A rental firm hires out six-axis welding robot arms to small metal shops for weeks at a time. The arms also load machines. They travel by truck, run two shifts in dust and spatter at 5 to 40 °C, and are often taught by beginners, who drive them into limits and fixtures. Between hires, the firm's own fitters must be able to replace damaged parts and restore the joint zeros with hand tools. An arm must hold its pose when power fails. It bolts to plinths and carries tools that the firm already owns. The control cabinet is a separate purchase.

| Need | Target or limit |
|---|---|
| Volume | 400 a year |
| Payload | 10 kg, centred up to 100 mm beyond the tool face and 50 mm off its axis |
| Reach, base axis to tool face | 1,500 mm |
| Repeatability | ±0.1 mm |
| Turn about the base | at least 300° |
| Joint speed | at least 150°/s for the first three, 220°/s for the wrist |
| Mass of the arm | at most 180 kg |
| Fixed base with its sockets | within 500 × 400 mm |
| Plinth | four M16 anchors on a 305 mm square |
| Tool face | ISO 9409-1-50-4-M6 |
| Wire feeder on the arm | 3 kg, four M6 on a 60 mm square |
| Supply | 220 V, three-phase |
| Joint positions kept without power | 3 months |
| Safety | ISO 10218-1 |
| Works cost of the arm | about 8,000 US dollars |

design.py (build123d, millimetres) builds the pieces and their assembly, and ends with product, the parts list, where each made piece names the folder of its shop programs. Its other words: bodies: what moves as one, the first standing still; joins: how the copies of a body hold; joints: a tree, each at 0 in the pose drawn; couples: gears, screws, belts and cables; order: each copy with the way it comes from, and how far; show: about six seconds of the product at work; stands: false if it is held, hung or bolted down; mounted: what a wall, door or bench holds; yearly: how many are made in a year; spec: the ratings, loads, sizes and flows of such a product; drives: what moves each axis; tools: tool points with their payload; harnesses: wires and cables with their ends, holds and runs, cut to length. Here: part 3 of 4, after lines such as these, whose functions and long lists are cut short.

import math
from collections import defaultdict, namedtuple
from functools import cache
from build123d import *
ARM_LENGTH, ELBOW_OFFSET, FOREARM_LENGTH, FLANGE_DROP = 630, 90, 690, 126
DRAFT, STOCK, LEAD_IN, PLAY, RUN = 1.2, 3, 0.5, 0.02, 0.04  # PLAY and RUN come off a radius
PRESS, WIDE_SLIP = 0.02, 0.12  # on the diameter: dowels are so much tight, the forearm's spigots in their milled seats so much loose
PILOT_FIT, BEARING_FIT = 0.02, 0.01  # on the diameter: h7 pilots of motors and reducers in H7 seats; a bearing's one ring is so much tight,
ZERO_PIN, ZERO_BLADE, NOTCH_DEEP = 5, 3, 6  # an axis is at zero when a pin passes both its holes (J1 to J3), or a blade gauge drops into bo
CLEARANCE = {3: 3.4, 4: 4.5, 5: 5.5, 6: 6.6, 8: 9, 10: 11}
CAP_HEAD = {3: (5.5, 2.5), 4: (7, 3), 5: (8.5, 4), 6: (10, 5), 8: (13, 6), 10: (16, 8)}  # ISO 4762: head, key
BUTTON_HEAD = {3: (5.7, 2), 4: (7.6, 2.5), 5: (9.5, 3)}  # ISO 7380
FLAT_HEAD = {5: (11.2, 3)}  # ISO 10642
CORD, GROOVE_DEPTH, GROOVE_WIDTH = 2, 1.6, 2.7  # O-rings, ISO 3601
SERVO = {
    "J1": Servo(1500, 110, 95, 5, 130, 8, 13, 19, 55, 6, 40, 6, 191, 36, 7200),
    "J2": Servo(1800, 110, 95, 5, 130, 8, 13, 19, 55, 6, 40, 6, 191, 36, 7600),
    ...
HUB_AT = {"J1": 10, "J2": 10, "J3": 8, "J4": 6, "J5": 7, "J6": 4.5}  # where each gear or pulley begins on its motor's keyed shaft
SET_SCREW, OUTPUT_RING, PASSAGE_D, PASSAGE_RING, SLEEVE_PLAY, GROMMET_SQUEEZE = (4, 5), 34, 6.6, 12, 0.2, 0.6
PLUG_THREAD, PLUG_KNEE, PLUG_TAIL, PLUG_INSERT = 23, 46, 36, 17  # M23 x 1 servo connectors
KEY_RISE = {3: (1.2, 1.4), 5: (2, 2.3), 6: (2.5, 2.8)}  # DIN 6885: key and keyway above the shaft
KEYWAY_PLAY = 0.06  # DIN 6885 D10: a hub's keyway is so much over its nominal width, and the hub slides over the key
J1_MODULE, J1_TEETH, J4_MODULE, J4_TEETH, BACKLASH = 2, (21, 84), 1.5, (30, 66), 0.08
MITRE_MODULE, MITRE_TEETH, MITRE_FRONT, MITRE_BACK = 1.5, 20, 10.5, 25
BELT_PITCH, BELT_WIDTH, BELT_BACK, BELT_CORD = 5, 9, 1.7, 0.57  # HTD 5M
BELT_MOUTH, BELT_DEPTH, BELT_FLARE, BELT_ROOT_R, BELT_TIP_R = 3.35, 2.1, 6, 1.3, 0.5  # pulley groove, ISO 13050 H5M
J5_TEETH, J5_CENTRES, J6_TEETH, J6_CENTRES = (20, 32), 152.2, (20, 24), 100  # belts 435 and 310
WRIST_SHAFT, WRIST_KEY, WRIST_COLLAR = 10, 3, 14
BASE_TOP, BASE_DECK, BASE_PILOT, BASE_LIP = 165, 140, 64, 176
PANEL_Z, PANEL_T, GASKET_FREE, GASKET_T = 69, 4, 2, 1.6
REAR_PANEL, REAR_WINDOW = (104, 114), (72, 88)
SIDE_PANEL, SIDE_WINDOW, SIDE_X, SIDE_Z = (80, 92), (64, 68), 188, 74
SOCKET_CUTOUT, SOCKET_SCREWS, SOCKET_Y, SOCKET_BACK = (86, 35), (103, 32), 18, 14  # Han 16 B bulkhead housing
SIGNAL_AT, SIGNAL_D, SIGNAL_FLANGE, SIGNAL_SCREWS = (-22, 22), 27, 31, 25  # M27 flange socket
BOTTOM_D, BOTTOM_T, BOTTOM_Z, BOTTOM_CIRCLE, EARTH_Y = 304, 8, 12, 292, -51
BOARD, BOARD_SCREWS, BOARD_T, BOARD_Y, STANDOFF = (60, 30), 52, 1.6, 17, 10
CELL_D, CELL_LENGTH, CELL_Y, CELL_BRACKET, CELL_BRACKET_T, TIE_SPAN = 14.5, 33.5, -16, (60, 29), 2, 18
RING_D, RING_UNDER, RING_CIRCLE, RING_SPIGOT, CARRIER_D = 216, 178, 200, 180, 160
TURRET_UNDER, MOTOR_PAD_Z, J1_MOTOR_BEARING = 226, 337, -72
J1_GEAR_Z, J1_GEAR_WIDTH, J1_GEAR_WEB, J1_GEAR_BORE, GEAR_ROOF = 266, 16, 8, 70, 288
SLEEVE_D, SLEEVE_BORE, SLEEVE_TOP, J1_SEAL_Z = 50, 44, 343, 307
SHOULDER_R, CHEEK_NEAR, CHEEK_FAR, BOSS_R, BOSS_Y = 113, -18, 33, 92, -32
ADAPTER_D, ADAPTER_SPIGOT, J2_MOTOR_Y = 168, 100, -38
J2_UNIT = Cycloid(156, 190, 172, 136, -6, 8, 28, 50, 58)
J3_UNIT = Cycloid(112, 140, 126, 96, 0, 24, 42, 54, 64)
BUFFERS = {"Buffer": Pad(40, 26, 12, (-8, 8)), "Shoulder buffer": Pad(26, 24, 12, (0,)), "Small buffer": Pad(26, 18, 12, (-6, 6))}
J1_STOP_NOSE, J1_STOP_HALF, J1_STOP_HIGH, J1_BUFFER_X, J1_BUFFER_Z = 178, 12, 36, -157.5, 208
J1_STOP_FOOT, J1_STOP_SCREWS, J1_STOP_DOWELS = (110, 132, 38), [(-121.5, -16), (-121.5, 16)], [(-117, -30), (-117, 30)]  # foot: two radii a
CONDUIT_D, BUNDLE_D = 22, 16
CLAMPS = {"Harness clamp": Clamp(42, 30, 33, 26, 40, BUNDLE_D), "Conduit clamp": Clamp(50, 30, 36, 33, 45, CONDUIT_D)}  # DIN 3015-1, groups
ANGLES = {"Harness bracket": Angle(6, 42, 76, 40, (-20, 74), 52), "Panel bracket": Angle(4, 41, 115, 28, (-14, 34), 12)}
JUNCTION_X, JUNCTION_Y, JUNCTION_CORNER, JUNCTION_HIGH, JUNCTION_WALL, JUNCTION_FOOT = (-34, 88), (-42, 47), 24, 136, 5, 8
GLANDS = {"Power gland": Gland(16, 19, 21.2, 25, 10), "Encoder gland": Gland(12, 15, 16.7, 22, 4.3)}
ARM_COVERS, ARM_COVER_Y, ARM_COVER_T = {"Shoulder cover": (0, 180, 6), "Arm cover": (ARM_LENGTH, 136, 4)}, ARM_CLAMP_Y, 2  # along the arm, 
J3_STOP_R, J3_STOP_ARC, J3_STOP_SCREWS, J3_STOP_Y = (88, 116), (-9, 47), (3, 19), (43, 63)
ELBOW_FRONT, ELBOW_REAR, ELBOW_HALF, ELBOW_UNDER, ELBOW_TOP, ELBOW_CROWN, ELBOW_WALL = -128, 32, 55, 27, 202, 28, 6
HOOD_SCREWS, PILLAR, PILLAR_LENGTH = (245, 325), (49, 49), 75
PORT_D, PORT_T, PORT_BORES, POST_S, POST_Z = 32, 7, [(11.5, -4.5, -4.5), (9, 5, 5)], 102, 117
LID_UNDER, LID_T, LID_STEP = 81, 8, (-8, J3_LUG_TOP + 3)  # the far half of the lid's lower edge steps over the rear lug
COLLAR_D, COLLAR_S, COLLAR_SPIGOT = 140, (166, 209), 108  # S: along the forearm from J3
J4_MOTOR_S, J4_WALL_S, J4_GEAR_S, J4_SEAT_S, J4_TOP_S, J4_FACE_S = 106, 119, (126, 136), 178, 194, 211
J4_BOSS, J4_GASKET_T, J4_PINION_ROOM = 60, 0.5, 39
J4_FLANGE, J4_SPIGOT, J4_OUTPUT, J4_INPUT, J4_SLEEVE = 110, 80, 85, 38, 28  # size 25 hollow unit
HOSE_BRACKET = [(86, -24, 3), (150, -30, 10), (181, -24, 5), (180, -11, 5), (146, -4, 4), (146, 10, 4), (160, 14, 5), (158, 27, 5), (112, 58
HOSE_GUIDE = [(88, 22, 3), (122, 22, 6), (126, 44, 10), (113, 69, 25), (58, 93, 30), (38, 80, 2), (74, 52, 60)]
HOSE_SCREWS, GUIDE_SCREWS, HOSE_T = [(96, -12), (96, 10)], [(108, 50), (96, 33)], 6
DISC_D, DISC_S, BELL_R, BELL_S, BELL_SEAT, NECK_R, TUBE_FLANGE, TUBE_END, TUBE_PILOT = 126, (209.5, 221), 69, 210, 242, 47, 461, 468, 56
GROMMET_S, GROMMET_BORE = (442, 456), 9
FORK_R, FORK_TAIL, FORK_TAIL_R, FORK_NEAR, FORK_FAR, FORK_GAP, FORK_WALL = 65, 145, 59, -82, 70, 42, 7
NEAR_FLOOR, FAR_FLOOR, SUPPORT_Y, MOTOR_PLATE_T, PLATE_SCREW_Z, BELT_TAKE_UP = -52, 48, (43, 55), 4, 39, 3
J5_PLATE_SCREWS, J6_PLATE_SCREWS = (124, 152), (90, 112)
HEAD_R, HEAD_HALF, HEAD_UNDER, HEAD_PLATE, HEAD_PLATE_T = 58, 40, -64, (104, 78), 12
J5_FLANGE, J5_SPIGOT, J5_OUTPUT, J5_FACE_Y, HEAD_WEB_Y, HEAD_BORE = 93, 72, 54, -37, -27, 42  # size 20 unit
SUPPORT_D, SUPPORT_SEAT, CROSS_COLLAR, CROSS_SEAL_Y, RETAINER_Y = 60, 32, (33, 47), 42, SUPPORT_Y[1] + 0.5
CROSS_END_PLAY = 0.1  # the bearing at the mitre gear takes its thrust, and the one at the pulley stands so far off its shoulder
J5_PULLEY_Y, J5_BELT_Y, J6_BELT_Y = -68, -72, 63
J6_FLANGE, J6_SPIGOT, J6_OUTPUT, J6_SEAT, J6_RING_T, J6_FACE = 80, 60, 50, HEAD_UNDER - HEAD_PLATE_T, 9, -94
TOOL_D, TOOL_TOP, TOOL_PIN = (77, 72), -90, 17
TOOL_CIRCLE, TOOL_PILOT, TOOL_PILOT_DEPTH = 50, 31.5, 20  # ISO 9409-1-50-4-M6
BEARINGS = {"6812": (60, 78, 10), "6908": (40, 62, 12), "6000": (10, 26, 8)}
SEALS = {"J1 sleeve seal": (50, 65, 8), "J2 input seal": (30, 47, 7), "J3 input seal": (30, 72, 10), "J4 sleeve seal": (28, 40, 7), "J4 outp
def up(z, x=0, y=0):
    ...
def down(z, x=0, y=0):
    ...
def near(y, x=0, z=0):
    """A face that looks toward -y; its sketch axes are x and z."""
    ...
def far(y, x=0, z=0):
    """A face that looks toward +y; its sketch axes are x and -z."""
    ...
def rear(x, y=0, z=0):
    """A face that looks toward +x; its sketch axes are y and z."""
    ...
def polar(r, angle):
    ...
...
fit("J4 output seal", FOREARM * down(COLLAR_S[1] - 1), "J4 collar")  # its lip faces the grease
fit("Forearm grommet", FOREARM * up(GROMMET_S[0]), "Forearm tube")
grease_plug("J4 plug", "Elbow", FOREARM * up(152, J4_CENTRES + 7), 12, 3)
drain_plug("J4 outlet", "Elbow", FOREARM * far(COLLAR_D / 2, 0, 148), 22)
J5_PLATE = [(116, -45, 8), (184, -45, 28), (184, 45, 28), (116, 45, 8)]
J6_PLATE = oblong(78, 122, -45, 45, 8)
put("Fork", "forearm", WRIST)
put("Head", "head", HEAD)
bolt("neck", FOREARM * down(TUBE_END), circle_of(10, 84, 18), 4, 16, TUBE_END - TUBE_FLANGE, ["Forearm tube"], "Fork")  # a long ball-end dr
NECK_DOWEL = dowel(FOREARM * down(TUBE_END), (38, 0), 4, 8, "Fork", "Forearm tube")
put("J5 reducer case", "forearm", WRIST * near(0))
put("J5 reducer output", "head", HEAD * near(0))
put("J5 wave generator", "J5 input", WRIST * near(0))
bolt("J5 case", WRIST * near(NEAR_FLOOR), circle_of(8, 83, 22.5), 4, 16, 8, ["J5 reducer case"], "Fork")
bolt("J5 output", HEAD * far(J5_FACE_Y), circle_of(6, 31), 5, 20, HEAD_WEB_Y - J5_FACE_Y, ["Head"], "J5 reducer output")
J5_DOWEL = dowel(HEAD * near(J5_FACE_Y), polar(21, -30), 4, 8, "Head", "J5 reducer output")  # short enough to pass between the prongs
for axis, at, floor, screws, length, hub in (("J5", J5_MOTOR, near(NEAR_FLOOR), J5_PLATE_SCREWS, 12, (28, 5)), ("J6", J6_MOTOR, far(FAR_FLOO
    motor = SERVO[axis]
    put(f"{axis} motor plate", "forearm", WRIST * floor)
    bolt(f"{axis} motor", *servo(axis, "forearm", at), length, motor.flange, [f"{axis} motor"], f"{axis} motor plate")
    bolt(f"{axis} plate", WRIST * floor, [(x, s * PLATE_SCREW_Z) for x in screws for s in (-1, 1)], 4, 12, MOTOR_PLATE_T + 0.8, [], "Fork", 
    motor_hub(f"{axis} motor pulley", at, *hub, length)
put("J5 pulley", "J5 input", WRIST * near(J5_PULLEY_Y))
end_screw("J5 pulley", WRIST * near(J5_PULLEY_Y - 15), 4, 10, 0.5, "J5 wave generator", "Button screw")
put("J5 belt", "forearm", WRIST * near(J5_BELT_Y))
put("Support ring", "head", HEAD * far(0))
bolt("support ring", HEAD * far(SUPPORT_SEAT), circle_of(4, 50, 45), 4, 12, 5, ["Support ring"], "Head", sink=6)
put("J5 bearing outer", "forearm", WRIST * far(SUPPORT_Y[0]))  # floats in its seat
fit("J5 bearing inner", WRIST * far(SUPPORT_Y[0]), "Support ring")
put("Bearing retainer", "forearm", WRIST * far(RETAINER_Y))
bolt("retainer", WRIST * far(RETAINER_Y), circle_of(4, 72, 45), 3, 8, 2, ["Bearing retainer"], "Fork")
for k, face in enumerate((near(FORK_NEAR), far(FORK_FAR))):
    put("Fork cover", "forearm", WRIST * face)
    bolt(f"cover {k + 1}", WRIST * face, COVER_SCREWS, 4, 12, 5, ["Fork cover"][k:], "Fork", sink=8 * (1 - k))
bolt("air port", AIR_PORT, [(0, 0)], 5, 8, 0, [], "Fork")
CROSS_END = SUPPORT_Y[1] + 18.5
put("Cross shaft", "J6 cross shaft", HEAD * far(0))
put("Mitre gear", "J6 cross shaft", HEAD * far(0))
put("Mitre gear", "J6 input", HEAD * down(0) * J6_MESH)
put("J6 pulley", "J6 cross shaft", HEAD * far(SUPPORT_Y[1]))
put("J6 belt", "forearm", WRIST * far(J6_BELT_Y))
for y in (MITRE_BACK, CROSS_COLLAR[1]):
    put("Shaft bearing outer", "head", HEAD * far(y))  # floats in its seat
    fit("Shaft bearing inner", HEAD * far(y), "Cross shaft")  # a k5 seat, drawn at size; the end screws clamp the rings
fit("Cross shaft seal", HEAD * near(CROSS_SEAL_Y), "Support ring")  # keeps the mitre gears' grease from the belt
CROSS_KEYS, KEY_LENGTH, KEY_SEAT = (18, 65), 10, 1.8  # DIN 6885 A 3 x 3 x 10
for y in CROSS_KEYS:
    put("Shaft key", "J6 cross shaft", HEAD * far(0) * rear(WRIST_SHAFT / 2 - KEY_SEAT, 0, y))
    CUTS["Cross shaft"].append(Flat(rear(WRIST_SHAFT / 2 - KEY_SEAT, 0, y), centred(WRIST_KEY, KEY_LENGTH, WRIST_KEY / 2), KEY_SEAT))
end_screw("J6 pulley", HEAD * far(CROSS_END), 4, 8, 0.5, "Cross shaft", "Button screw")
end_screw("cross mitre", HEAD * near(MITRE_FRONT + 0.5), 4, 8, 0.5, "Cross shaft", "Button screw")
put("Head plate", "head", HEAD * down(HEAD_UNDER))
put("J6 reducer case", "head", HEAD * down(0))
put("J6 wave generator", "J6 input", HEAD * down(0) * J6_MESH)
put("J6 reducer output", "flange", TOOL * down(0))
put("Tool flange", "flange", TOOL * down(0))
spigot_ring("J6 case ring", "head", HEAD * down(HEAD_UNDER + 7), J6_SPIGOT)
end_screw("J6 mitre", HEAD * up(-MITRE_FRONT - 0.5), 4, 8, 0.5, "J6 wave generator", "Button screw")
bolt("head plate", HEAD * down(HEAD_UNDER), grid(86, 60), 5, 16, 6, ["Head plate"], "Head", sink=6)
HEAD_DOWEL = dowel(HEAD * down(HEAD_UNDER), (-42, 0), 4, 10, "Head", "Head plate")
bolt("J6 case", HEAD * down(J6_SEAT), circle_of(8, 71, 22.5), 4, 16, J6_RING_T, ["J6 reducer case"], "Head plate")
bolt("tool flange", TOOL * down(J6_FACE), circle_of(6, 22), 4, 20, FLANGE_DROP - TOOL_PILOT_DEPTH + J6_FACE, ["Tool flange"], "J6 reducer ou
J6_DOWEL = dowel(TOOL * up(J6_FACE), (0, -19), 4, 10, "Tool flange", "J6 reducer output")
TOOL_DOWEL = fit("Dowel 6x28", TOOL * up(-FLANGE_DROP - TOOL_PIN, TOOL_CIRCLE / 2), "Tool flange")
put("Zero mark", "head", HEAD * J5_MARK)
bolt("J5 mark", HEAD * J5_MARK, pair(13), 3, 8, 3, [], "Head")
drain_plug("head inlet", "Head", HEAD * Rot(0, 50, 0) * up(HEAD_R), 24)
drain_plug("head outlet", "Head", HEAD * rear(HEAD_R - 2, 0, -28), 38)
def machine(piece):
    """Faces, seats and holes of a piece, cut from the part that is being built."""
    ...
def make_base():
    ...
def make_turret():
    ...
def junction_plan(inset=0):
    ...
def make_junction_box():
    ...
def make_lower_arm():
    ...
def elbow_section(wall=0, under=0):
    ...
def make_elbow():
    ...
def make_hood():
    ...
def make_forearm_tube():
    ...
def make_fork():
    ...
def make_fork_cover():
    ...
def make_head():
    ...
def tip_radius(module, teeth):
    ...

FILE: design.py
def pulley_radius(teeth):
    return round(BELT_PITCH * teeth / (2 * math.pi) - BELT_CORD, 2)


Pulley = namedtuple("Pulley", "teeth bore key hub start length rim_first")
PULLEYS = {
    "J5 motor pulley": Pulley(J5_TEETH[0], SERVO["J5"].shaft, SERVO["J5"].key, HUBS["J5 motor pulley"], 10.5, SERVO["J5"].reach - HUB_AT["J5"], True),
    "J5 pulley": Pulley(J5_TEETH[1], WRIST_SHAFT, WRIST_KEY, 18, 3, 15.5, False),
    "J6 motor pulley": Pulley(J6_TEETH[0], SERVO["J6"].shaft, SERVO["J6"].key, HUBS["J6 motor pulley"], 8, SERVO["J6"].reach - HUB_AT["J6"], True),
    "J6 pulley": Pulley(J6_TEETH[1], WRIST_SHAFT, WRIST_KEY, 15, 7, 19, False),
}
PULLEY_RIM, PULLEY_RIM_T = 2.5, 1.5


def pulley_profile(p):
    r, bore, hub = pulley_radius(p.teeth), p.bore / 2, p.hub / 2
    rim = r + PULLEY_RIM
    first, second, step = (rim, r, p.start + PULLEY_RIM_T) if p.rim_first else (r, rim, p.length - PULLEY_RIM_T)
    return [(bore + 0.3, 0), (hub, 0), (hub, p.start), (first, p.start), (first, step), (second, step), (second, p.length), (bore, p.length), (bore, 0.3)]


Gear = namedtuple("Gear", "module teeth start end bore key")
GEARS = {
    "J1 pinion": Gear(J1_MODULE, J1_TEETH[0], J1_PINION_LENGTH - J1_GEAR_WIDTH - 2, J1_PINION_LENGTH, SERVO["J1"].shaft, SERVO["J1"].key),
    "J1 centre gear": Gear(J1_MODULE, J1_TEETH[1], 0, J1_GEAR_WIDTH, J1_GEAR_BORE, 0),
    "J4 pinion": Gear(J4_MODULE, J4_TEETH[0], J4_PINION_LENGTH - 12, J4_PINION_LENGTH, SERVO["J4"].shaft, SERVO["J4"].key),
    "J4 gear": Gear(J4_MODULE, J4_TEETH[1], 0, J4_GEAR_S[1] - J4_GEAR_S[0], J4_INPUT, 0),
}


def gear_profile(g, hub=0, web=0, recess=0):
    """web: where a recess in the gear's face ends."""
    tip, bore = tip_radius(g.module, g.teeth), g.bore / 2
    back = [(hub / 2, 0), (hub / 2, g.start - 1), (hub / 2 + 1, g.start)] if hub else []
    face = [(recess / 2, g.end), (recess / 2, web + 0.4), (recess / 2 - 0.4, web), (bore, web)] if web else [(bore, g.end)]
    return [(bore + LEAD_IN, 0), *back, (tip, g.start), (tip, g.end), *face, (bore, LEAD_IN)]


def steps(*rings):
    """A stepped contour from (diameter, from, to) rings."""
    return [(d / 2, z) for d, z0, z1 in rings for z in (z0, z1)]


def stepped(outside, inside):
    return steps(*outside) + steps(*inside)[::-1]


SLIP, J2_PILOT_FLOOR = 2 * PLAY, J2_MOTOR_Y + SERVO["J2"].pilot_high + 0.5
PROFILES = {
    "J1 sleeve": broken(stepped([(84, BASE_DECK - 5, BASE_DECK), (SLEEVE_D, BASE_DECK, SLEEVE_TOP)], [(SLEEVE_BORE, BASE_DECK - 5, SLEEVE_TOP)]), 1),
    "J2 motor adapter": broken(stepped([(ADAPTER_D, J2_MOTOR_Y, BOSS_Y), (ADAPTER_SPIGOT - PILOT_FIT, BOSS_Y, -16)],
                                       [(SERVO["J2"].pilot, J2_MOTOR_Y, J2_PILOT_FLOOR), (40, J2_PILOT_FLOOR, -23), (SEALS["J2 input seal"][1], -23, -16)])),
    "J4 collar": broken(stepped([(COLLAR_SPIGOT - WIDE_SLIP, COLLAR_S[0] - 8, COLLAR_S[0]), (COLLAR_D, *COLLAR_S)],
                                [(J4_SPIGOT, COLLAR_S[0] - 8, J4_SEAT_S), (J4_FLANGE, J4_SEAT_S, COLLAR_S[1])])),
    "J4 output disc": broken(stepped([(DISC_D - WIDE_SLIP, *DISC_S)], [(J4_OUTPUT + SLIP, DISC_S[0], J4_FACE_S), (J4_SLEEVE + SLEEVE_PLAY, J4_FACE_S, DISC_S[1])]), 0.3),
    "J4 sleeve": broken(stepped([(J4_SLEEVE, J4_MOTOR_S - 2, DISC_S[1]), (48, DISC_S[1], DISC_S[1] + 4)], [(22, J4_MOTOR_S - 2, DISC_S[1] + 4)]), 1),
    "Support ring": broken(stepped([(36, MITRE_BACK, SUPPORT_SEAT), (SUPPORT_D - SLIP, SUPPORT_SEAT, SUPPORT_Y[0] - 1), (46, SUPPORT_Y[0] - 1, SUPPORT_Y[0]), (BEARINGS["6908"][0] + BEARING_FIT, *SUPPORT_Y)],
                                   [(BEARINGS["6000"][1] + BEARING_FIT, MITRE_BACK, CROSS_COLLAR[0]), (SEALS["Cross shaft seal"][1], CROSS_COLLAR[0], CROSS_SEAL_Y), (19, CROSS_SEAL_Y, CROSS_SEAL_Y + 3),
                                    (22, CROSS_SEAL_Y + 3, CROSS_COLLAR[1] - CROSS_END_PLAY), (BEARINGS["6000"][1] + BEARING_FIT, CROSS_COLLAR[1] - CROSS_END_PLAY, SUPPORT_Y[1])])),
    "Cross shaft": broken(stepped([(WRIST_SHAFT, MITRE_FRONT + 0.5, CROSS_COLLAR[0]), (WRIST_COLLAR, *CROSS_COLLAR), (WRIST_SHAFT, CROSS_COLLAR[1], CROSS_END)],
                                  [(0, MITRE_FRONT + 0.5, CROSS_END)])),
    "Tool flange": broken([(TOOL_D[0] / 2, -TOOL_TOP), (TOOL_D[0] / 2, 10 - TOOL_TOP), (TOOL_D[1] / 2, FLANGE_DROP),
                           *steps((J6_OUTPUT, -TOOL_TOP, -J6_FACE), (12, -J6_FACE, FLANGE_DROP - TOOL_PILOT_DEPTH), (TOOL_PILOT, FLANGE_DROP - TOOL_PILOT_DEPTH, FLANGE_DROP))[::-1]]),
    "J1 pinion": gear_profile(GEARS["J1 pinion"], HUBS["J1 pinion"], SERVO["J1"].reach - HUB_AT["J1"], END_WASHERS[6][0] + 1),
    "J1 centre gear": gear_profile(GEARS["J1 centre gear"], web=J1_GEAR_WEB, recess=144),
    "J4 pinion": gear_profile(GEARS["J4 pinion"], HUBS["J4 pinion"]),
    "J4 gear": gear_profile(GEARS["J4 gear"]),
    **{name: pulley_profile(p) for name, p in PULLEYS.items()},
}


def keyway(bore, key, z0, z1):
    half = (key + KEYWAY_PLAY) / 2
    return prism(oblong(0, bore / 2 + KEY_RISE[key][1], -half, half), z1 - z0, up(z0))


def make_turned(piece):
    with BuildPart() as part:
        with BuildSketch(Plane.XZ):
            Polygon(*PROFILES[piece], align=None)
        revolve(axis=Axis.Z)
        if piece in GROOVES:
            root, z = GROOVES[piece]
            cut(turned(centred(CORD, GROOVE_WIDTH, 0, (root + CORD) / 2, z)))
        machine(piece)
    return part.part

def half_tooth(module, teeth, r):
    """Half the angle that an involute tooth takes at radius r, in degrees."""
    involute = lambda a: math.tan(a) - a
    pressure, pitch = math.radians(20), module * teeth / 2
    return math.degrees((math.pi * module / 2 - BACKLASH) / (2 * pitch) + involute(pressure) - involute(math.acos(min(pitch * math.cos(pressure) / r, 1))))


def make_gear(piece):
    g = GEARS[piece]
    pitch = g.module * g.teeth / 2
    root, tip, gap = pitch - 1.25 * g.module, pitch + 1.05 * g.module, 180 / g.teeth
    base = max(root, pitch * math.cos(math.radians(20)))
    with BuildPart() as gear:
        add(make_turned(piece))
        with BuildSketch(mode=Mode.PRIVATE) as space:
            with BuildLine():
                left, right = ([polar(r, s * (gap - half_tooth(g.module, g.teeth, r))) for r in (root, base, (base + tip) / 2, tip)] for s in (1, -1))
                ThreePointArc(*left[1:])
                ThreePointArc(*right[1:])
                Polyline(left[3], (tip + 1, 0), right[3])
                Polyline(*dict.fromkeys([left[1], left[0], right[0], right[1]]))
            make_face()
        with BuildSketch(Plane.XY.offset(g.start)):
            with PolarLocations(0, g.teeth, gap):
                add(space.sketch)
        extrude(amount=g.end - g.start, mode=Mode.SUBTRACT)
        if g.key:
            cut(keyway(g.bore, g.key, 0, g.end))
    return gear.part


def belt_groove(r):
    """One groove in a pulley of outside radius r, open toward +x: flared flanks, round tips and a round root."""
    mouth = Vector(math.sqrt(r ** 2 - BELT_MOUTH ** 2 / 4), BELT_MOUTH / 2)
    land = mouth + Vector(-mouth.Y, mouth.X) / r * 0.7
    root = mouth.Y - (mouth.X - r + BELT_DEPTH) * math.tan(math.radians(BELT_FLARE))
    side = [(r + 4, 3), (land.X, land.Y), (mouth.X, mouth.Y, BELT_TIP_R), (r - BELT_DEPTH, root, BELT_ROOT_R)]
    return outline(side + [(x, -y, *radius) for x, y, *radius in side[::-1]])


def make_pulley(piece):
    p = PULLEYS[piece]
    r, start = pulley_radius(p.teeth), p.start + PULLEY_RIM_T * p.rim_first
    with BuildPart() as pulley:
        add(make_turned(piece))
        with BuildSketch(Plane.XY.offset(start)):
            with PolarLocations(0, p.teeth):
                add(belt_groove(r))
        extrude(amount=p.length - p.start - PULLEY_RIM_T, mode=Mode.SUBTRACT)
        cut(keyway(p.bore, p.key, 0, p.length))
    return pulley.part


# ---- Plates, brackets and stops ---------------------------------------------------------------
def slots(xs):
    return [centred(CLEARANCE[4] + BELT_TAKE_UP, CLEARANCE[4], CLEARANCE[4] / 2, x, s * PLATE_SCREW_Z) for x in xs for s in (-1, 1)]


def round_window(d, x=0, y=0):
    return centred(d, d, d / 2, x, y)


PLATES = {  # thickness, outline, windows
    "Rear panel": (PANEL_T, centred(*REAR_PANEL, 6), [centred(*SOCKET_CUTOUT[::-1], 2, SOCKET_Y), round_window(SIGNAL_D + 0.5, *SIGNAL_AT)]),
    "Rear gasket": (GASKET_FREE, centred(*REAR_PANEL, 6), [centred(*REAR_WINDOW, 6)]),
    "Side panel": (PANEL_T, centred(*SIDE_PANEL, 6), []),
    "Side gasket": (GASKET_FREE, centred(*SIDE_PANEL, 6), [centred(*SIDE_WINDOW, 3)]),
    "Battery board": (BOARD_T, centred(*BOARD, 2), []),
    "Battery bracket": (CELL_BRACKET_T, centred(*CELL_BRACKET, 3), []),
    "Base cover": (BOTTOM_T, round_window(BOTTOM_D), []),
    "Rear lid": (LID_T, [(-ELBOW_HALF, LID_UNDER, 6), (LID_STEP[0], LID_UNDER, 6), (*LID_STEP, 6), *elbow_section(under=LID_STEP[1])[1:]], []),
    "Hose bracket": (HOSE_T, HOSE_BRACKET, []),
    "Hose guide": (HOSE_T, HOSE_GUIDE, []),
    "Zero mark": (3, centred(23, 10, 2)[:3] + [(ZERO_BLADE / 2, 5), (ZERO_BLADE / 2, 0), (-ZERO_BLADE / 2, 0), (-ZERO_BLADE / 2, 5)] + centred(23, 10, 2)[3:], []),
    "Junction lid": (2, junction_plan(JUNCTION_HIGH * math.tan(math.radians(DRAFT))), []),
    **{name: (ARM_COVER_T, round_window(d), []) for name, (_, d, _) in ARM_COVERS.items()},
    "J4 gasket": (J4_GASKET_T, centred(SERVO["J4"].frame, SERVO["J4"].frame, 6), [round_window(SERVO["J4"].pilot + 0.4)]),
    "J5 motor plate": (MOTOR_PLATE_T, J5_PLATE, [round_window(SERVO["J5"].pilot + 0.3, J5_CENTRES), *slots(J5_PLATE_SCREWS)]),
    "J6 motor plate": (MOTOR_PLATE_T, J6_PLATE, [round_window(SERVO["J6"].pilot + 0.3, J6_CENTRES), *slots(J6_PLATE_SCREWS)]),
    "Bearing retainer": (2, round_window(82), [round_window(57)]),
    "Head plate": (HEAD_PLATE_T, centred(*HEAD_PLATE, 7), []),
}


def make_plate(piece):
    thickness, edge, windows = PLATES[piece]
    with BuildPart() as plate:
        with BuildSketch():
            add(outline(edge))
            for window in windows:
                add(outline(window), mode=Mode.SUBTRACT)
        extrude(amount=thickness)
        machine(piece)
    return plate.part


def make_angle(piece):
    a = ANGLES[piece]
    with BuildPart() as bracket:
        with BuildSketch(Plane.XZ):
            add(outline([(0, 0, 2 * a.t), (a.foot, 0), (a.foot, a.t), (a.t, a.t, a.t), (a.t, a.high), (0, a.high)]))
        extrude(amount=a.wide / 2, both=True)
        add(prism(oblong(*a.flag, a.high - CLAMPS["Harness clamp"].wide, a.high), a.t, rear(0)))
        machine(piece)
    return bracket.part


def j1_stop_outline():
    inner, outer, half = J1_STOP_FOOT
    with BuildSketch() as plan:
        Circle(outer)
        add(outline(oblong(-outer, 0, -half, half)), mode=Mode.INTERSECT)
        add(outline(oblong(-J1_STOP_NOSE, 0, -J1_STOP_HALF, J1_STOP_HALF)))
        Circle(inner, mode=Mode.SUBTRACT)
        fillet(plan.vertices().group_by(Axis.X)[1], 5.5)
    return plan.face()


def make_j1_stop():
    with BuildPart() as stop:
        extrude(j1_stop_outline(), J1_STOP_HIGH)
        machine("J1 stop")
    return stop.part


def make_j3_stop():
    with BuildPart() as stop:
        with BuildSketch(Plane.XZ.rotated((0, 0, J3_STOP_ARC[0]))):
            add(outline(oblong(*J3_STOP_R, 0, J3_STOP_Y[1] - J3_STOP_Y[0])))
        revolve(axis=Axis.Z, revolution_arc=J3_STOP_ARC[1] - J3_STOP_ARC[0])
        machine("J3 stop")
    return stop.part


def make_buffer(piece):
    """A thick pad, cut from strip. Its screw heads lie deeper than it is ever squeezed."""
    b = BUFFERS[piece]
    with BuildPart() as pad:
        with BuildSketch():
            Rectangle(b.long, b.wide)
        extrude(amount=b.thick)
        machine(piece)
    return pad.part


# ---- Bought units -----------------------------------------------------------------------------
def key(shaft, width, z0, z1):
    return prism(oblong(0, shaft / 2 + KEY_RISE[width][0], PLAY - width / 2, width / 2 - PLAY), z1 - z0, up(z0))


def servo_bays(m):
    """Where stator, brake and encoder lie along a servo, behind its flange."""
    body = m.length - m.cap
    return (-0.62 * body, -m.flange - 6), (6 - body, -0.7 * body), (4 - m.length, -body - 4)


def make_motor(axis):
    m = SERVO[axis]
    half, body, journal = m.frame / 2, m.length - m.cap, m.shaft + 3
    corners = circle_of(4, m.circle + 0.6 * m.bolt, 45)
    with BuildPart() as motor:
        with BuildSketch() as square:
            RectangleRounded(m.frame, m.frame, m.frame / 8)
        extrude(amount=-m.flange)
        add(turned(broken(stepped([(m.pilot - PILOT_FIT, -1, m.pilot_high)], [(0, -1, m.pilot_high)]))))
        with BuildSketch(Plane.XY.offset(-m.flange)):
            add(square.sketch)
            with Locations(*corners):
                RectangleRounded(2.6 * m.bolt + 1, 2.6 * m.bolt + 1, m.bolt * 0.7, mode=Mode.SUBTRACT)
            if m.frame == 110:
                with PolarLocations(half, 4):
                    Rectangle(8, 44, mode=Mode.SUBTRACT)
                Circle(half - 1)
        if m.frame == 110:
            extrude(amount=m.flange + 32 - body)
            add(prism(centred(m.frame - 3, m.frame - 3, 45), -1, up(32 - body)))  # seam of the brake housing
            add(prism(centred(m.frame - 1, m.frame - 1, 46), -31, up(31 - body), edge=3))
            add(prism(disc(86), -3, up(-body), edge=1))
            add(prism(disc(72), -m.cap, up(-body), 4, 2))
            with PolarLocations(0, 21, 30, 315):  # cooling ribs of the encoder cap
                add(prism([(30, -body - 1), (42, -body - 1), (38, 3 - m.length, 2), (30, 3 - m.length)], 3, near(1.5)))
            add(prism(centred(26, 48, 2), 1, far(half - 1.5, 0, -62)))  # rating plate and encoder label
            add(prism(centred(16, 24, 1), 0.3, down(-m.length, 4)))
            for socket in servo_sockets(axis):
                add(prism(centred(32, 34, 3), -24, socket * up(-2)))
                add(prism(centred(30, 32, 3), -2, socket))
                add([prism(disc(4.5, *xy), 1.5, socket, edge=0.8) for xy in grid(24, 26)])
                add(rod(PLUG_THREAD, 0, 10, socket))
            power, signal = servo_sockets(axis)
            cut(rod(PLUG_INSERT + 0.4, 3, 10, power))
            add(rod(PLUG_INSERT, 10, 16, signal))
        else:
            extrude(amount=m.flange - body)
            add(prism(oblong(-0.55 * half, 4, -half, half, 1), -m.cap, up(-body)))
            add(rod(m.frame - 26, -m.length, -body))
            for socket, size in zip(servo_sockets(axis), ((14.2, 10, 9.2), (13.3, 7.3, 6.2))):
                cut(prism(centred(*size[:2]), -size[2], socket))
        stator, brake, encoder = servo_bays(m)
        cut(rod(journal + 2 * RUN, -body, m.pilot_high), rod(0.45 * m.frame + 1, *stator))
        cut(rod(0.7 * m.frame, *brake), rod(encoder_d(m), *encoder), rod(5, encoder[1], -body))
        machine(f"{axis} motor")
    return motor.part


def encoder_d(m):
    return min(m.frame - 30, 56)


def make_rotor(axis):
    m = SERVO[axis]
    stator, _, encoder = servo_bays(m)
    with BuildPart() as rotor:
        add(turned(broken(stepped([(4, encoder[0] + 2, m.cap + 1 - m.length), (m.shaft + 3, m.cap + 1 - m.length, stator[0] + 0.1), (0.45 * m.frame, stator[0] + 0.1, stator[1] - 0.1),
                                   (m.shaft + 3, stator[1] - 0.1, m.pilot_high), (m.shaft - PLAY, m.pilot_high, m.reach)], [(0, encoder[0] + 2, m.reach)]), 0.3)))
        add(key(m.shaft, m.key, m.reach - 1 - m.key_length, m.reach - 1))
        machine(f"{axis} rotor")
    return rotor.part


def make_ring(bore, outside, z0, z1):
    with BuildPart() as ring:
        with BuildSketch(Plane.XY.offset(z0)):
            Circle(outside / 2)
            Circle(bore / 2, mode=Mode.SUBTRACT)
        extrude(amount=z1 - z0)
    return ring.part


def make_brake(axis):
    m = SERVO[axis]
    return make_ring(m.shaft + 3.2, 0.7 * m.frame, *servo_bays(m)[1])


def make_encoder(axis):
    m = SERVO[axis]
    return make_ring(4.2, encoder_d(m), *servo_bays(m)[2])


def spigot(d, z0, z1, groove):
    """Rings of a spigot with an O-ring groove."""
    a, b = groove - GROOVE_WIDTH / 2, groove + GROOVE_WIDTH / 2
    return [(d - PILOT_FIT, z0, a), (d - 2 * GROOVE_DEPTH, a, b), (d - PILOT_FIT, b, z1)]


def race(d, z0, z1, middle, gap=0):
    a, b = middle - 2 - gap, middle + 2 + gap
    return [(d + 2 * gap, z0, a), (d + 4 + 2 * gap, a, b), (d + 2 * gap, b, z1)]


def cycloid_profiles(axis, u):
    m, journal, middle = SERVO[axis], u.output - SLIP, (u.seat + u.top) / 2
    sleeve = m.reach - HUB_AT[axis]  # the input gear's bore bottoms on the shaft's end
    return {
        f"{axis} reducer case": stepped([*spigot(u.spigot, u.start, u.seat, u.seat - 7), (u.flange, u.seat, u.top), (u.spigot, u.top, u.end)], race(journal, u.start, u.end, middle, RUN)),
        f"{axis} reducer output": stepped(race(journal, u.start + 1, u.face, middle), [(31, u.start + 1, u.face)]),
        f"{axis} input gear": stepped([(30, 0, sleeve + 8), (22, sleeve + 8, sleeve + 29)], [(m.shaft, 0, sleeve), (CLEARANCE[6], sleeve, sleeve + 29)])}


UNITS = {  # parts of the bought reducers, to the sizes of their class and without teeth
    "J1 reducer case": stepped([(RING_D, RING_UNDER, TURRET_UNDER), *spigot(RING_SPIGOT, TURRET_UNDER, TURRET_UNDER + 8, TURRET_UNDER + 4)],
                               race(CARRIER_D, RING_UNDER, TURRET_UNDER + 8, 202, RUN)),
    "J1 reducer carrier": stepped([(BASE_PILOT - SLIP, BASE_TOP - 6, BASE_TOP), *race(CARRIER_D, BASE_TOP, 244, 202)], [(SLEEVE_D + SLEEVE_PLAY, BASE_TOP - 6, 215), *race(76, 215, 244, 226, RUN)]),
    "J1 reducer input": stepped([*race(76, 216, 252, 226), (104, 252, J1_GEAR_Z), (J1_GEAR_BORE - SLIP, J1_GEAR_Z, 280), (65, 280, GEAR_ROOF), (BEARINGS["6812"][0] + BEARING_FIT, GEAR_ROOF, GEAR_ROOF + 9)],
                                [(SLEEVE_D + 2, 216, GEAR_ROOF + 9)]),
    **cycloid_profiles("J2", J2_UNIT),
    **cycloid_profiles("J3", J3_UNIT),
    "J4 reducer case": stepped([*spigot(J4_SPIGOT, 160, J4_SEAT_S, J4_SEAT_S - 7), (J4_FLANGE - 0.4, J4_SEAT_S, J4_TOP_S)], [*race(J4_INPUT, 160, 170, 165, RUN), *race(68, 170, J4_TOP_S, 186, RUN)]),
    "J4 reducer output": stepped([*race(68, 171, J4_TOP_S + 0.5, 186), (J4_OUTPUT, J4_TOP_S + 0.5, J4_FACE_S)], [(J4_INPUT + 1, 171, 206), (J4_SLEEVE + SLEEVE_PLAY, 206, J4_FACE_S)]),
    "J4 wave generator": stepped([(J4_INPUT - SLIP, *J4_GEAR_S), (60, J4_GEAR_S[1], 148), *race(J4_INPUT, 148, 205, 165)], [(30, J4_GEAR_S[0], 205)]),
    "J5 reducer case": stepped([(J5_SPIGOT - SLIP, FORK_GAP, -NEAR_FLOOR), (J5_FLANGE, -NEAR_FLOOR, 8 - NEAR_FLOOR), (70, 8 - NEAR_FLOOR, 67)],
                               [*race(J5_OUTPUT - SLIP, FORK_GAP, 56, 48, RUN), *race(WRIST_COLLAR, 56, 67, 61, RUN)]),
    "J5 reducer output": stepped(race(J5_OUTPUT - SLIP, -J5_FACE_Y, 55, 48), [(0, -J5_FACE_Y, 50), (WRIST_COLLAR + 1, 50, 55)]),
    "J5 wave generator": stepped([*race(WRIST_COLLAR, 51, -J5_PULLEY_Y, 61), (WRIST_SHAFT - PLAY, -J5_PULLEY_Y, 15 - J5_PULLEY_Y)], [(0, 51, 15 - J5_PULLEY_Y)]),
    "J6 reducer case": stepped([*spigot(J6_SPIGOT, 44, -J6_SEAT, -HEAD_UNDER - 7), (J6_FLANGE, -J6_SEAT, J6_RING_T - J6_SEAT)],
                               [*race(WRIST_COLLAR, 44, 62, 52, RUN), *race(J6_OUTPUT - SLIP, 62, J6_RING_T - J6_SEAT, 79, RUN)]),
    "J6 reducer output": stepped(race(J6_OUTPUT - SLIP, 63, -J6_FACE, 79), [(WRIST_COLLAR + 1, 63, 72), (0, 72, -J6_FACE)]),
    "J6 wave generator": stepped([(WRIST_SHAFT - PLAY, MITRE_FRONT + 0.5, MITRE_BACK), *race(WRIST_COLLAR, MITRE_BACK, 71, 52)], [(0, MITRE_FRONT + 0.5, 71)]),
}
UNIT_KEYS = {"J5 wave generator": 2 - J5_PULLEY_Y, "J6 wave generator": MITRE_FRONT + 2.5}


def make_unit(piece):
    with BuildPart() as part:
        with BuildSketch(Plane.XZ):
            Polygon(*UNITS[piece], align=None)
        revolve(axis=Axis.Z)
        if piece in UNIT_KEYS:
            add(key(WRIST_SHAFT, WRIST_KEY, UNIT_KEYS[piece], UNIT_KEYS[piece] + KEY_LENGTH))
        if piece.endswith("input gear"):
            m = SERVO[piece[:2]]
            cut(keyway(m.shaft, m.key, 0, m.reach - HUB_AT[piece[:2]]))
        machine(piece)
    return part.part


def make_mitre_gear():
    """Teeth and pitch cone meet at the origin."""
    pitch = MITRE_MODULE * MITRE_TEETH / 2
    cone, virtual = pitch * math.sqrt(2), MITRE_TEETH * math.sqrt(2)
    on_back = lambda h: (pitch + h / math.sqrt(2), pitch - h / math.sqrt(2))  # h: above the pitch cone
    flank = []
    for h in (-1.25 * MITRE_MODULE, -0.6 * MITRE_MODULE, 0, 0.55 * MITRE_MODULE, 1.15 * MITRE_MODULE):
        r, z = on_back(h)
        flank.append((r / z, 180 / MITRE_TEETH - math.sqrt(2) * half_tooth(MITRE_MODULE, virtual, cone + h)))
    tip, heel = on_back(MITRE_MODULE), on_back(-3)
    with BuildPart() as gear:
        with BuildSketch(Plane.XZ):
            Polygon((WRIST_SHAFT / 2, MITRE_FRONT), (tip[0] * MITRE_FRONT / tip[1], MITRE_FRONT), tip, heel, (11, heel[1]), (11, MITRE_BACK - 1),
                    (7.4, MITRE_BACK - 1), (7.4, MITRE_BACK), (WRIST_SHAFT / 2, MITRE_BACK), align=None)
        revolve(axis=Axis.Z)
        space = Solid.make_loft([Wire.make_polygon([(*polar(slope * z, s * a), z) for s in (1, -1) for slope, a in flank[::s]]) for z in (9, 17)], ruled=True)
        with PolarLocations(0, MITRE_TEETH, 180 / MITRE_TEETH):
            cut(space)
        cut(keyway(WRIST_SHAFT, WRIST_KEY, MITRE_FRONT, MITRE_BACK))
    return gear.part


def make_belt(teeth, centres):
    small, large = (pulley_radius(z) for z in teeth)
    with BuildPart() as belt:
        extrude(teardrop(large + BELT_BACK, (centres, 0), small + BELT_BACK), BELT_WIDTH)
        extrude(teardrop(large, (centres, 0), small), BELT_WIDTH, mode=Mode.SUBTRACT)
    return belt.part


def make_bearing(number, ring):
    bore, outside, width = BEARINGS[number]
    split = bore + 0.32 * (outside - bore)
    with BuildPart() as part:
        if ring == "inner":
            add(turned([(bore / 2, 0.3), (bore / 2 + 0.3, 0), *steps(*race(split, 0, width, width / 2)), (bore / 2 + 0.3, width), (bore / 2, width - 0.3)]))
        else:
            add(turned([(outside / 2 - 0.3, 0), (outside / 2, 0.3), (outside / 2, width - 0.3), (outside / 2 - 0.3, width), *steps(*race(split, 0, width, width / 2, RUN))[::-1]]))
    return part.part


def make_seal(piece):
    shaft, outside, width = SEALS[piece]
    r, rim = shaft / 2, outside / 2 + 0.04
    with BuildPart() as seal:
        with BuildSketch(Plane.XZ):
            Polygon((r + 1, 0), (rim - 0.5, 0), (rim, 0.5), (rim, width), (rim - 1.5, width), (rim - 1.5, 2), (r + 2.5, 2), (r + 2.5, width - 1), (r + 1, width - 1), (r, width - 2), (r, width - 3), align=None)
        revolve(axis=Axis.Z)
    return seal.part


def make_o_ring(piece):
    with BuildPart() as ring:
        Torus((O_RINGS[piece] + CORD) / 2, CORD / 2)
    return ring.part


def make_screw(d, length, button=False):
    head, flats = (BUTTON_HEAD if button else CAP_HEAD)[d]
    r, rim, high = d / 2, head / 2, 0.55 * d if button else d
    crown = [(rim, 0.15 * high), (0.9 * rim, 0.4 * high), (0.42 * rim, high)] if button else [(rim, 0.9 * high), (0.9 * rim, high)]
    with BuildPart() as screw:
        with BuildSketch(Plane.XZ):
            Polygon((0, -length), (r - 0.4, -length), (r, 0.4 - length), (r, 0), (rim, 0), *crown, (0, high), align=None)
        revolve(axis=Axis.Z)
        with BuildSketch(Plane.XY.offset(high)):
            RegularPolygon(flats / 2, 6, major_radius=False)
        extrude(amount=-0.55 * high, mode=Mode.SUBTRACT)
    return screw.part


def make_countersunk_screw(d, length):
    head, flats = FLAT_HEAD[d]
    with BuildPart() as screw:
        with BuildSketch(Plane.XZ):
            Polygon((0, -length), (d / 2 - 0.5, -length), (d / 2, 0.5 - length), (d / 2, (d - head) / 2), (head / 2, 0), (0, 0), align=None)
        revolve(axis=Axis.Z)
        with BuildSketch():
            RegularPolygon(flats / 2, 6, major_radius=False)
        extrude(amount=-2, mode=Mode.SUBTRACT)
    return screw.part


def make_dowel(d, length):
    with BuildPart() as pin:
        Cylinder(d / 2, length, align=(Align.CENTER, Align.CENTER, Align.MIN))
        chamfer(pin.edges().filter_by(GeomType.CIRCLE), d / 10)
    return pin.part


def make_grease_plug():  # DIN 908 M10 x 1
    with BuildPart() as plug:
        add(turned(stepped([(10, -6, 0), (14, 0, 3)], [(0, -6, 3)])))
        with BuildSketch(Plane.XY.offset(3)):
            RegularPolygon(2.5, 6, major_radius=False)
        extrude(amount=-5, mode=Mode.SUBTRACT)
    return plug.part


def make_set_screw(d, length):
    with BuildPart() as screw:
        Cylinder(d / 2, length, align=(Align.CENTER, Align.CENTER, Align.MAX))
        chamfer(screw.edges().sort_by(Axis.Z)[0], 0.45)
        with BuildSketch():
            RegularPolygon(d / 4, 6, major_radius=False)
        extrude(amount=-0.4 * length, mode=Mode.SUBTRACT)
    return screw.part


def make_pillar():
    with BuildPart() as pillar:
        with BuildSketch():
            RegularPolygon(4, 6, major_radius=False)
        extrude(amount=PILLAR_LENGTH)
        add(rod(5, -8, 0))
        machine("Pillar")
    return pillar.part


def make_motor_plug(piece):
    """The power plug's insert stands forward, as does the encoder socket's, so these two can't be joined."""
    with BuildPart() as plug:
        add(turned(stepped([(30, 0, 14), (26, 14, 18), (29, 18, 27), (25, 27, PLUG_KNEE)], [(PLUG_THREAD, 0, 10), (0, 10, PLUG_KNEE)])))
        if piece == "Power plug":
            add(rod(PLUG_INSERT, 4, 10))
        else:
            cut(rod(PLUG_INSERT + 0.4, 10, 17))
        add(turned([(0, -14), (14, -14, 11), (14, 18), (11, 18), (11, 22), (13.5, 22), (13.5, 31), (9, 31), (9, PLUG_TAIL), (0, PLUG_TAIL)], rear(0, 0, PLUG_KNEE)))
    return plug.part


def make_clamp(piece):
    """One of a clamp's two like halves."""
    c = CLAMPS[piece]
    r, half = c.bore / 2, c.wide / 2
    with BuildPart() as block:
        add(prism(centred(c.long, c.wide, 4), c.high / 2))
        cut(turned([(0, -half), (r + 1.5, -half), (r, 3 - half), (r, half - 3), (r + 1.5, half), (0, half)], near(0, 0, c.high / 2)))
        machine(piece)
    return block.part


def make_conduit_gland():
    with BuildPart() as gland:
        add(turned(broken(stepped([(54, 0, 4), (31, 4, 26)], [(CONDUIT_D, 0, 26)]), 1)))
        machine("Conduit gland")
    return gland.part


def make_elbow_grommet():
    with BuildPart() as grommet:
        with BuildSketch():
            Circle((PORT_D + GROMMET_SQUEEZE) / 2)
            add([disc(*bore) for bore in PORT_BORES], mode=Mode.SUBTRACT)
        extrude(amount=PORT_T)
    return grommet.part


def make_cable_gland(piece):
    g = GLANDS[piece]
    with BuildPart() as gland:
        with BuildSketch():
            RegularPolygon(g.flats / 2, 6, major_radius=False)
        extrude(amount=3.5)
        add(rod(g.thread, -8, 5.5))
        add(prism(disc(g.cap), g.high - 5.5, up(5.5), edge=3))
        cut(turned([(0, -8), (g.thread / 2 - 1.5, -8), (g.bore / 2, 8), (g.bore / 2, g.high), (0, g.high)]))
    return gland.part


def make_encoder_socket():
    with BuildPart() as socket:
        add(prism(centred(SIGNAL_FLANGE, SIGNAL_FLANGE, 3), 4))
        add(turned(stepped([(SIGNAL_D, -SOCKET_BACK, 20)], [(0, -SOCKET_BACK, 12), (SIGNAL_D - 3, 12, 20)])))
        machine("Encoder socket")
    return socket.part


def make_base_socket():
    with BuildPart() as socket:
        add(prism(centred(113, 43, 4), 4))
        add(prism(centred(93, 43, 4), 28))
        cut(prism(centred(85, 35, 2), 10, up(18)))
        add(prism(centred(78, 30, 2), 25 + SOCKET_BACK, up(-SOCKET_BACK)))
        with BuildSketch(Plane.XY.offset(25)):
            with GridLocations(6, 4.4, 12, 6):
                Rectangle(2.4, 2.4)
        extrude(amount=-5, mode=Mode.SUBTRACT)
        for side in (-1, 1):  # locking levers
            for y in (-24, 21.5):
                add(prism([(side * 18, 10, 4), (side * 44, 14, 3), (side * 44, 30, 3), (side * 24, 32, 3)], -2.5, near(y)))
        machine("Base socket")
    return socket.part


def make_battery_tie():
    top, half = CELL_BRACKET_T + CELL_D, CELL_D
    loop = lambda g: outline([(-half - g, -g, g), (half + g, -g, g), (half + g, top + g, CELL_D / 2 + g), (-half - g, top + g, CELL_D / 2 + g)])
    with BuildPart() as tie:
        extrude(loop(1), 1.8, both=True)
        extrude(loop(0), 1.8, both=True, mode=Mode.SUBTRACT)
    return tie.part

def copies(piece, shape):
    solid = Compound(shape.solids())
    return [place * solid for place in COPIES[piece]]


if __name__ == "__main__":
    assembly = Compound(children=[
        *copies("Base", make_base()),  # Base
        *copies("Rear gasket", make_plate("Rear gasket")),  # Rear gasket
        *copies("Rear panel", make_plate("Rear panel")),  # Rear panel
        *copies("Side gasket", make_plate("Side gasket")),  # Side gasket
        *copies("Side panel", make_plate("Side panel")),  # Side panel
        *copies("Base socket", make_base_socket()),  # Base socket
        *copies("Encoder socket", make_encoder_socket()),  # Encoder socket
        *copies("Battery board", make_plate("Battery board")),  # Battery board
        *copies("Battery bracket", make_plate("Battery bracket")),  # Battery bracket
        *copies("Standoff", make_ring(3, 4.2, 0, STANDOFF)),  # Standoff
        *copies("Battery", rod(CELL_D, 0, CELL_LENGTH)),  # Battery
        *copies("Battery tie", make_battery_tie()),  # Battery tie
        *copies("Base cover", make_plate("Base cover")),  # Base cover
        *copies("Panel bracket", make_angle("Panel bracket")),  # Panel bracket
        *copies("Harness clamp", make_clamp("Harness clamp")),  # Harness clamp
        *copies("J1 reducer carrier", make_unit("J1 reducer carrier")),  # J1 reducer carrier
        *copies("J1 sleeve", make_turned("J1 sleeve")),  # J1 sleeve
        *copies("Turret", make_turret()),  # Turret
        *copies("J1 reducer case", make_unit("J1 reducer case")),  # J1 reducer case
        *copies("J1 reducer input", make_unit("J1 reducer input")),  # J1 reducer input
        *copies("J1 centre gear", make_gear("J1 centre gear")),  # J1 centre gear
        *copies("J1 case ring", make_o_ring("J1 case ring")),  # J1 case ring
        *copies("J1 bearing outer", make_bearing("6812", "outer")),  # J1 bearing outer
        *copies("J1 bearing inner", make_bearing("6812", "inner")),  # J1 bearing inner
        *copies("J1 sleeve seal", make_seal("J1 sleeve seal")),  # J1 sleeve seal
        *copies("J1 motor", make_motor("J1")),  # J1 motor
        *copies("J1 brake", make_brake("J1")),  # J1 brake
        *copies("J1 encoder", make_encoder("J1")),  # J1 encoder
        *copies("J1 rotor", make_rotor("J1")),  # J1 rotor
        *copies("J1 sleeve ring", make_o_ring("J1 sleeve ring")),  # J1 sleeve ring
        *copies("J1 motor ring", make_o_ring("J1 motor ring")),  # J1 motor ring
        *copies("J1 pinion", make_gear("J1 pinion")),  # J1 pinion
        *copies("Grease plug", make_grease_plug()),  # Grease plug
        *copies("Passage ring", make_o_ring("Passage ring")),  # Passage ring
        *copies("Drain plug", make_set_screw(10, 8)),  # Drain plug
        *copies("J1 stop", make_j1_stop()),  # J1 stop
        *copies("Buffer", make_buffer("Buffer")),  # Buffer
        *copies("Harness bracket", make_angle("Harness bracket")),  # Harness bracket
        *copies("Junction box", make_junction_box()),  # Junction box
        *copies("Junction lid", make_plate("Junction lid")),  # Junction lid
        *copies("Power gland", make_cable_gland("Power gland")),  # Power gland
        *copies("Encoder gland", make_cable_gland("Encoder gland")),  # Encoder gland
        *copies("Conduit gland", make_conduit_gland()),  # Conduit gland
        *copies("Conduit clamp", make_clamp("Conduit clamp")),  # Conduit clamp
        *copies("Lower arm", make_lower_arm()),  # Lower arm
        *copies("J2 reducer case", make_unit("J2 reducer case")),  # J2 reducer case
        *copies("J2 reducer output", make_unit("J2 reducer output")),  # J2 reducer output
        *copies("J2 input gear", make_unit("J2 input gear")),  # J2 input gear
        *copies("J2 motor adapter", make_turned("J2 motor adapter")),  # J2 motor adapter
        *copies("J2 case ring", make_o_ring("J2 case ring")),  # J2 case ring
        *copies("J2 input seal", make_seal("J2 input seal")),  # J2 input seal
        *copies("J2 motor", make_motor("J2")),  # J2 motor
        *copies("J2 brake", make_brake("J2")),  # J2 brake
        *copies("J2 encoder", make_encoder("J2")),  # J2 encoder
        *copies("J2 rotor", make_rotor("J2")),  # J2 rotor
        *copies("Power plug", make_motor_plug("Power plug")),  # Power plug
        *copies("Encoder plug", make_motor_plug("Encoder plug")),  # Encoder plug
        *copies("Output ring", make_o_ring("Output ring")),  # Output ring
        *copies("J2 motor adapter ring", make_o_ring("J2 motor adapter ring")),  # J2 motor adapter ring
        *copies("Shoulder buffer", make_buffer("Shoulder buffer")),  # Shoulder buffer
        *copies("Elbow", make_elbow()),  # Elbow
        *copies("J3 reducer case", make_unit("J3 reducer case")),  # J3 reducer case
        *copies("J3 reducer output", make_unit("J3 reducer output")),  # J3 reducer output
        *copies("J3 input gear", make_unit("J3 input gear")),  # J3 input gear
        *copies("J3 case ring", make_o_ring("J3 case ring")),  # J3 case ring
        *copies("J3 input seal", make_seal("J3 input seal")),  # J3 input seal
        *copies("J3 motor", make_motor("J3")),  # J3 motor
        *copies("J3 brake", make_brake("J3")),  # J3 brake
        *copies("J3 encoder", make_encoder("J3")),  # J3 encoder
        *copies("J3 rotor", make_rotor("J3")),  # J3 rotor
        *copies("J3 stop", make_j3_stop()),  # J3 stop
        *copies("Small buffer", make_buffer("Small buffer")),  # Small buffer
        *copies("Shoulder cover", make_plate("Shoulder cover")),  # Shoulder cover
        *copies("Arm cover", make_plate("Arm cover")),  # Arm cover
        *copies("Hood", make_hood()),  # Hood
        *copies("Pillar", make_pillar()),  # Pillar
        *copies("Rear lid", make_plate("Rear lid")),  # Rear lid
        *copies("Elbow grommet", make_elbow_grommet()),  # Elbow grommet
        *copies("Hose bracket", make_plate("Hose bracket")),  # Hose bracket
        *copies("Hose guide", make_plate("Hose guide")),  # Hose guide
        *copies("Zero mark", make_plate("Zero mark")),  # Zero mark
        *copies("J4 collar", make_turned("J4 collar")),  # J4 collar
        *copies("J4 reducer case", make_unit("J4 reducer case")),  # J4 reducer case
        *copies("J4 wave generator", make_unit("J4 wave generator")),  # J4 wave generator
        *copies("J4 reducer output", make_unit("J4 reducer output")),  # J4 reducer output
        *copies("J4 output disc", make_turned("J4 output disc")),  # J4 output disc
        *copies("J4 sleeve", make_turned("J4 sleeve")),  # J4 sleeve
        *copies("Forearm tube", make_forearm_tube()),  # Forearm tube
        *copies("J4 gear", make_gear("J4 gear")),  # J4 gear
        *copies("J4 case ring", make_o_ring("J4 case ring")),  # J4 case ring
        *copies("J4 gasket", make_plate("J4 gasket")),  # J4 gasket
        *copies("J4 motor", make_motor("J4")),  # J4 motor
        *copies("J4 brake", make_brake("J4")),  # J4 brake
        *copies("J4 encoder", make_encoder("J4")),  # J4 encoder
        *copies("J4 rotor", make_rotor("J4")),  # J4 rotor
        *copies("J4 pinion", make_gear("J4 pinion")),  # J4 pinion
        *copies("J4 collar ring", make_o_ring("J4 collar ring")),  # J4 collar ring
        *copies("J4 sleeve ring", make_o_ring("J4 sleeve ring")),  # J4 sleeve ring
        *copies("J4 sleeve seal", make_seal("J4 sleeve seal")),  # J4 sleeve seal
        *copies("J4 output seal", make_seal("J4 output seal")),  # J4 output seal
        *copies("Forearm grommet", make_ring(GROMMET_BORE, TUBE_PILOT + GROMMET_SQUEEZE, 0, GROMMET_S[1] - GROMMET_S[0])),  # Forearm grommet
        *copies("Fork", make_fork()),  # Fork
        *copies("Head", make_head()),  # Head
        *copies("J5 reducer case", make_unit("J5 reducer case")),  # J5 reducer case
        *copies("J5 reducer output", make_unit("J5 reducer output")),  # J5 reducer output
        *copies("J5 wave generator", make_unit("J5 wave generator")),  # J5 wave generator
        *copies("J5 motor plate", make_plate("J5 motor plate")),  # J5 motor plate
        *copies("J5 motor", make_motor("J5")),  # J5 motor
        *copies("J5 brake", make_brake("J5")),  # J5 brake
        *copies("J5 encoder", make_encoder("J5")),  # J5 encoder
        *copies("J5 rotor", make_rotor("J5")),  # J5 rotor
        *copies("J5 motor pulley", make_pulley("J5 motor pulley")),  # J5 motor pulley
        *copies("J6 motor plate", make_plate("J6 motor plate")),  # J6 motor plate
        *copies("J6 motor", make_motor("J6")),  # J6 motor
        *copies("J6 brake", make_brake("J6")),  # J6 brake
        *copies("J6 encoder", make_encoder("J6")),  # J6 encoder
        *copies("J6 rotor", make_rotor("J6")),  # J6 rotor
        *copies("J6 motor pulley", make_pulley("J6 motor pulley")),  # J6 motor pulley
        *copies("J5 pulley", make_pulley("J5 pulley")),  # J5 pulley
        *copies("J5 belt", make_belt(J5_TEETH, J5_CENTRES)),  # J5 belt
        *copies("Support ring", make_turned("Support ring")),  # Support ring
        *copies("J5 bearing outer", make_bearing("6908", "outer")),  # J5 bearing outer
        *copies("J5 bearing inner", make_bearing("6908", "inner")),  # J5 bearing inner
        *copies("Bearing retainer", make_plate("Bearing retainer")),  # Bearing retainer
        *copies("Fork cover", make_fork_cover()),  # Fork cover
        *copies("Cross shaft", make_turned("Cross shaft")),  # Cross shaft
        *copies("Mitre gear", make_mitre_gear()),  # Mitre gear
        *copies("J6 pulley", make_pulley("J6 pulley")),  # J6 pulley
        *copies("J6 belt", make_belt(J6_TEETH, J6_CENTRES)),  # J6 belt
        *copies("Shaft bearing outer", make_bearing("6000", "outer")),  # Shaft bearing outer
        *copies("Shaft bearing inner", make_bearing("6000", "inner")),  # Shaft bearing inner
        *copies("Cross shaft seal", make_seal("Cross shaft seal")),  # Cross shaft seal
        *copies("Shaft key", prism(centred(WRIST_KEY, KEY_LENGTH, WRIST_KEY / 2), WRIST_KEY)),  # Shaft key
        *copies("Head plate", make_plate("Head plate")),  # Head plate
        *copies("J6 reducer case", make_unit("J6 reducer case")),  # J6 reducer case
        *copies("J6 wave generator", make_unit("J6 wave generator")),  # J6 wave generator
        *copies("J6 reducer output", make_unit("J6 reducer output")),  # J6 reducer output
        *copies("Tool flange", make_turned("Tool flange")),  # Tool flange
        *copies("J6 case ring", make_o_ring("J6 case ring")),  # J6 case ring
        *copies("Button screw M4x10", make_screw(4, 10, button=True)),  # Button screw M4x10
        *copies("Button screw M4x12", make_screw(4, 12, button=True)),  # Button screw M4x12
        *copies("Button screw M4x8", make_screw(4, 8, button=True)),  # Button screw M4x8
        *copies("Button screw M5x16", make_screw(5, 16, button=True)),  # Button screw M5x16
        *copies("Button screw M5x20", make_screw(5, 20, button=True)),  # Button screw M5x20
        *copies("Countersunk screw M5x30", make_countersunk_screw(5, 30)),  # Countersunk screw M5x30
        *copies("Dowel 4x10", make_dowel(4, 10)),  # Dowel 4x10
        *copies("Dowel 4x8", make_dowel(4, 8)),  # Dowel 4x8
        *copies("Dowel 6x16", make_dowel(6, 16)),  # Dowel 6x16
        *copies("Dowel 6x28", make_dowel(6, 28)),  # Dowel 6x28
        *copies("Dowel 8x20", make_dowel(8, 20)),  # Dowel 8x20
        *copies("End washer M3", make_ring(CLEARANCE[3], END_WASHERS[3][0], 0, END_WASHERS[3][1])),  # End washer M3
        *copies("End washer M4", make_ring(CLEARANCE[4], END_WASHERS[4][0], 0, END_WASHERS[4][1])),  # End washer M4
        *copies("End washer M5", make_ring(CLEARANCE[5], END_WASHERS[5][0], 0, END_WASHERS[5][1])),  # End washer M5
        *copies("End washer M6", make_ring(CLEARANCE[6], END_WASHERS[6][0], 0, END_WASHERS[6][1])),  # End washer M6
        *copies("Screw M10x40", make_screw(10, 40)),  # Screw M10x40
        *copies("Screw M10x50", make_screw(10, 50)),  # Screw M10x50
        *copies("Screw M3x10", make_screw(3, 10)),  # Screw M3x10
        *copies("Screw M3x8", make_screw(3, 8)),  # Screw M3x8
        *copies("Screw M4x10", make_screw(4, 10)),  # Screw M4x10
        *copies("Screw M4x12", make_screw(4, 12)),  # Screw M4x12
        *copies("Screw M4x16", make_screw(4, 16)),  # Screw M4x16
        *copies("Screw M4x20", make_screw(4, 20)),  # Screw M4x20
        *copies("Screw M4x25", make_screw(4, 25)),  # Screw M4x25
        *copies("Screw M4x8", make_screw(4, 8)),  # Screw M4x8
        *copies("Screw M5x10", make_screw(5, 10)),  # Screw M5x10
        *copies("Screw M5x12", make_screw(5, 12)),  # Screw M5x12
        *copies("Screw M5x16", make_screw(5, 16)),  # Screw M5x16
        *copies("Screw M5x20", make_screw(5, 20)),  # Screw M5x20
        *copies("Screw M5x45", make_screw(5, 45)),  # Screw M5x45
        *copies("Screw M5x8", make_screw(5, 8)),  # Screw M5x8
        *copies("Screw M6x16", make_screw(6, 16)),  # Screw M6x16
        *copies("Screw M6x30", make_screw(6, 30)),  # Screw M6x30
        *copies("Screw M6x40", make_screw(6, 40)),  # Screw M6x40
        *copies("Screw M6x45", make_screw(6, 45)),  # Screw M6x45
        *copies("Screw M8x20", make_screw(8, 20)),  # Screw M8x20
        *copies("Screw M8x25", make_screw(8, 25)),  # Screw M8x25
        *copies("Screw M8x30", make_screw(8, 30)),  # Screw M8x30
        *copies("Screw M8x35", make_screw(8, 35)),  # Screw M8x35
        *copies("Screw M8x60", make_screw(8, 60)),  # Screw M8x60
        *copies("Set screw M4x5", make_set_screw(4, 5)),  # Set screw M4x5
        *copies("Washer M4", make_ring(4.3, 9, 0, 0.8)),  # Washer M4
    ])


# ---- Parts list -------------------------------------------------------------------------------
RED, BLACK = "#d8222c paint", "black paint"
MADE = {
    ("cast iron", BLACK): ["Base"],
    ("ductile iron", RED): ["Turret", "Lower arm"],
    ("aluminium A356", RED): ["Elbow", "Forearm tube", "Fork", "Head"],
    ("aluminium A356", BLACK): ["Hood", "Fork cover", "Junction box"],
    ("aluminium 6061-T6", BLACK): ["J4 collar", "Head plate", "Rear lid", "Hose guide"],
    ("aluminium 6061-T6", RED): ["Hose bracket"],
    ("aluminium 6061-T6", "aluminium"): ["Base cover", *PULLEYS],
    ("steel C45", "steel"): ["J4 output disc", "Support ring", "Cross shaft", "J1 sleeve", "J4 sleeve"],
    ("steel C45", "blackened steel"): ["Tool flange", "J1 stop", "J2 motor adapter"],
    ("mild steel S235", "blackened steel"): ["J3 stop"],
    ("case-hardening steel 16MnCr5", "steel"): list(GEARS),
    ("mild steel S235", BLACK): ["Rear panel", "Side panel", "Junction lid"],
    ("mild steel S235", RED): list(ARM_COVERS),
    ("mild steel S235", "zinc steel"): [*ANGLES, "J5 motor plate", "J6 motor plate", "Bearing retainer", "Zero mark"],
    ("acetal (POM)", "white plastic"): ["Battery bracket"],
    ("rubber NBR", "black rubber"): ["Rear gasket", "Side gasket"],
    ("card", "card"): ["J4 gasket"],  # oil-proof gasket paper
    ("TPU", "#a8682a plastic"): list(BUFFERS),
    ("FR4", "green plastic"): ["Battery board"],
}
REDUCERS = {  # what is bought, and the grams of each part
    "J1": ("hollow cycloidal reducer, RV-50C class, 32.5:1, 490 Nm, with angular contact bearings", {"reducer case": 5000, "reducer carrier": 7600, "reducer input": 1300}),
    "J2": ("cycloidal reducer, RV-60N class, 121:1, 600 Nm, with angular contact bearings", {"reducer case": 3200, "reducer output": 5700, "input gear": 200}),
    "J3": ("cycloidal reducer, RV-25N class, 111:1, 245 Nm, with angular contact bearings", {"reducer case": 1500, "reducer output": 2400, "input gear": 150}),
    "J4": ("hollow strain wave reducer, size 25, 50:1, 51 Nm, with crossed-roller bearing", {"reducer case": 700, "reducer output": 500, "wave generator": 300}),
    "J5": ("sealed strain wave reducer, size 20, 50:1, 33 Nm, with crossed-roller bearing", {"reducer case": 600, "reducer output": 280, "wave generator": 40}),
    "J6": ("sealed strain wave reducer, size 17, 50:1, 21 Nm, with crossed-roller bearing", {"reducer case": 420, "reducer output": 240, "wave generator": 50}),
}
SERVO_SHARES = {"motor": 0.68, "rotor": 0.18, "brake": 0.13, "encoder": 0.01}
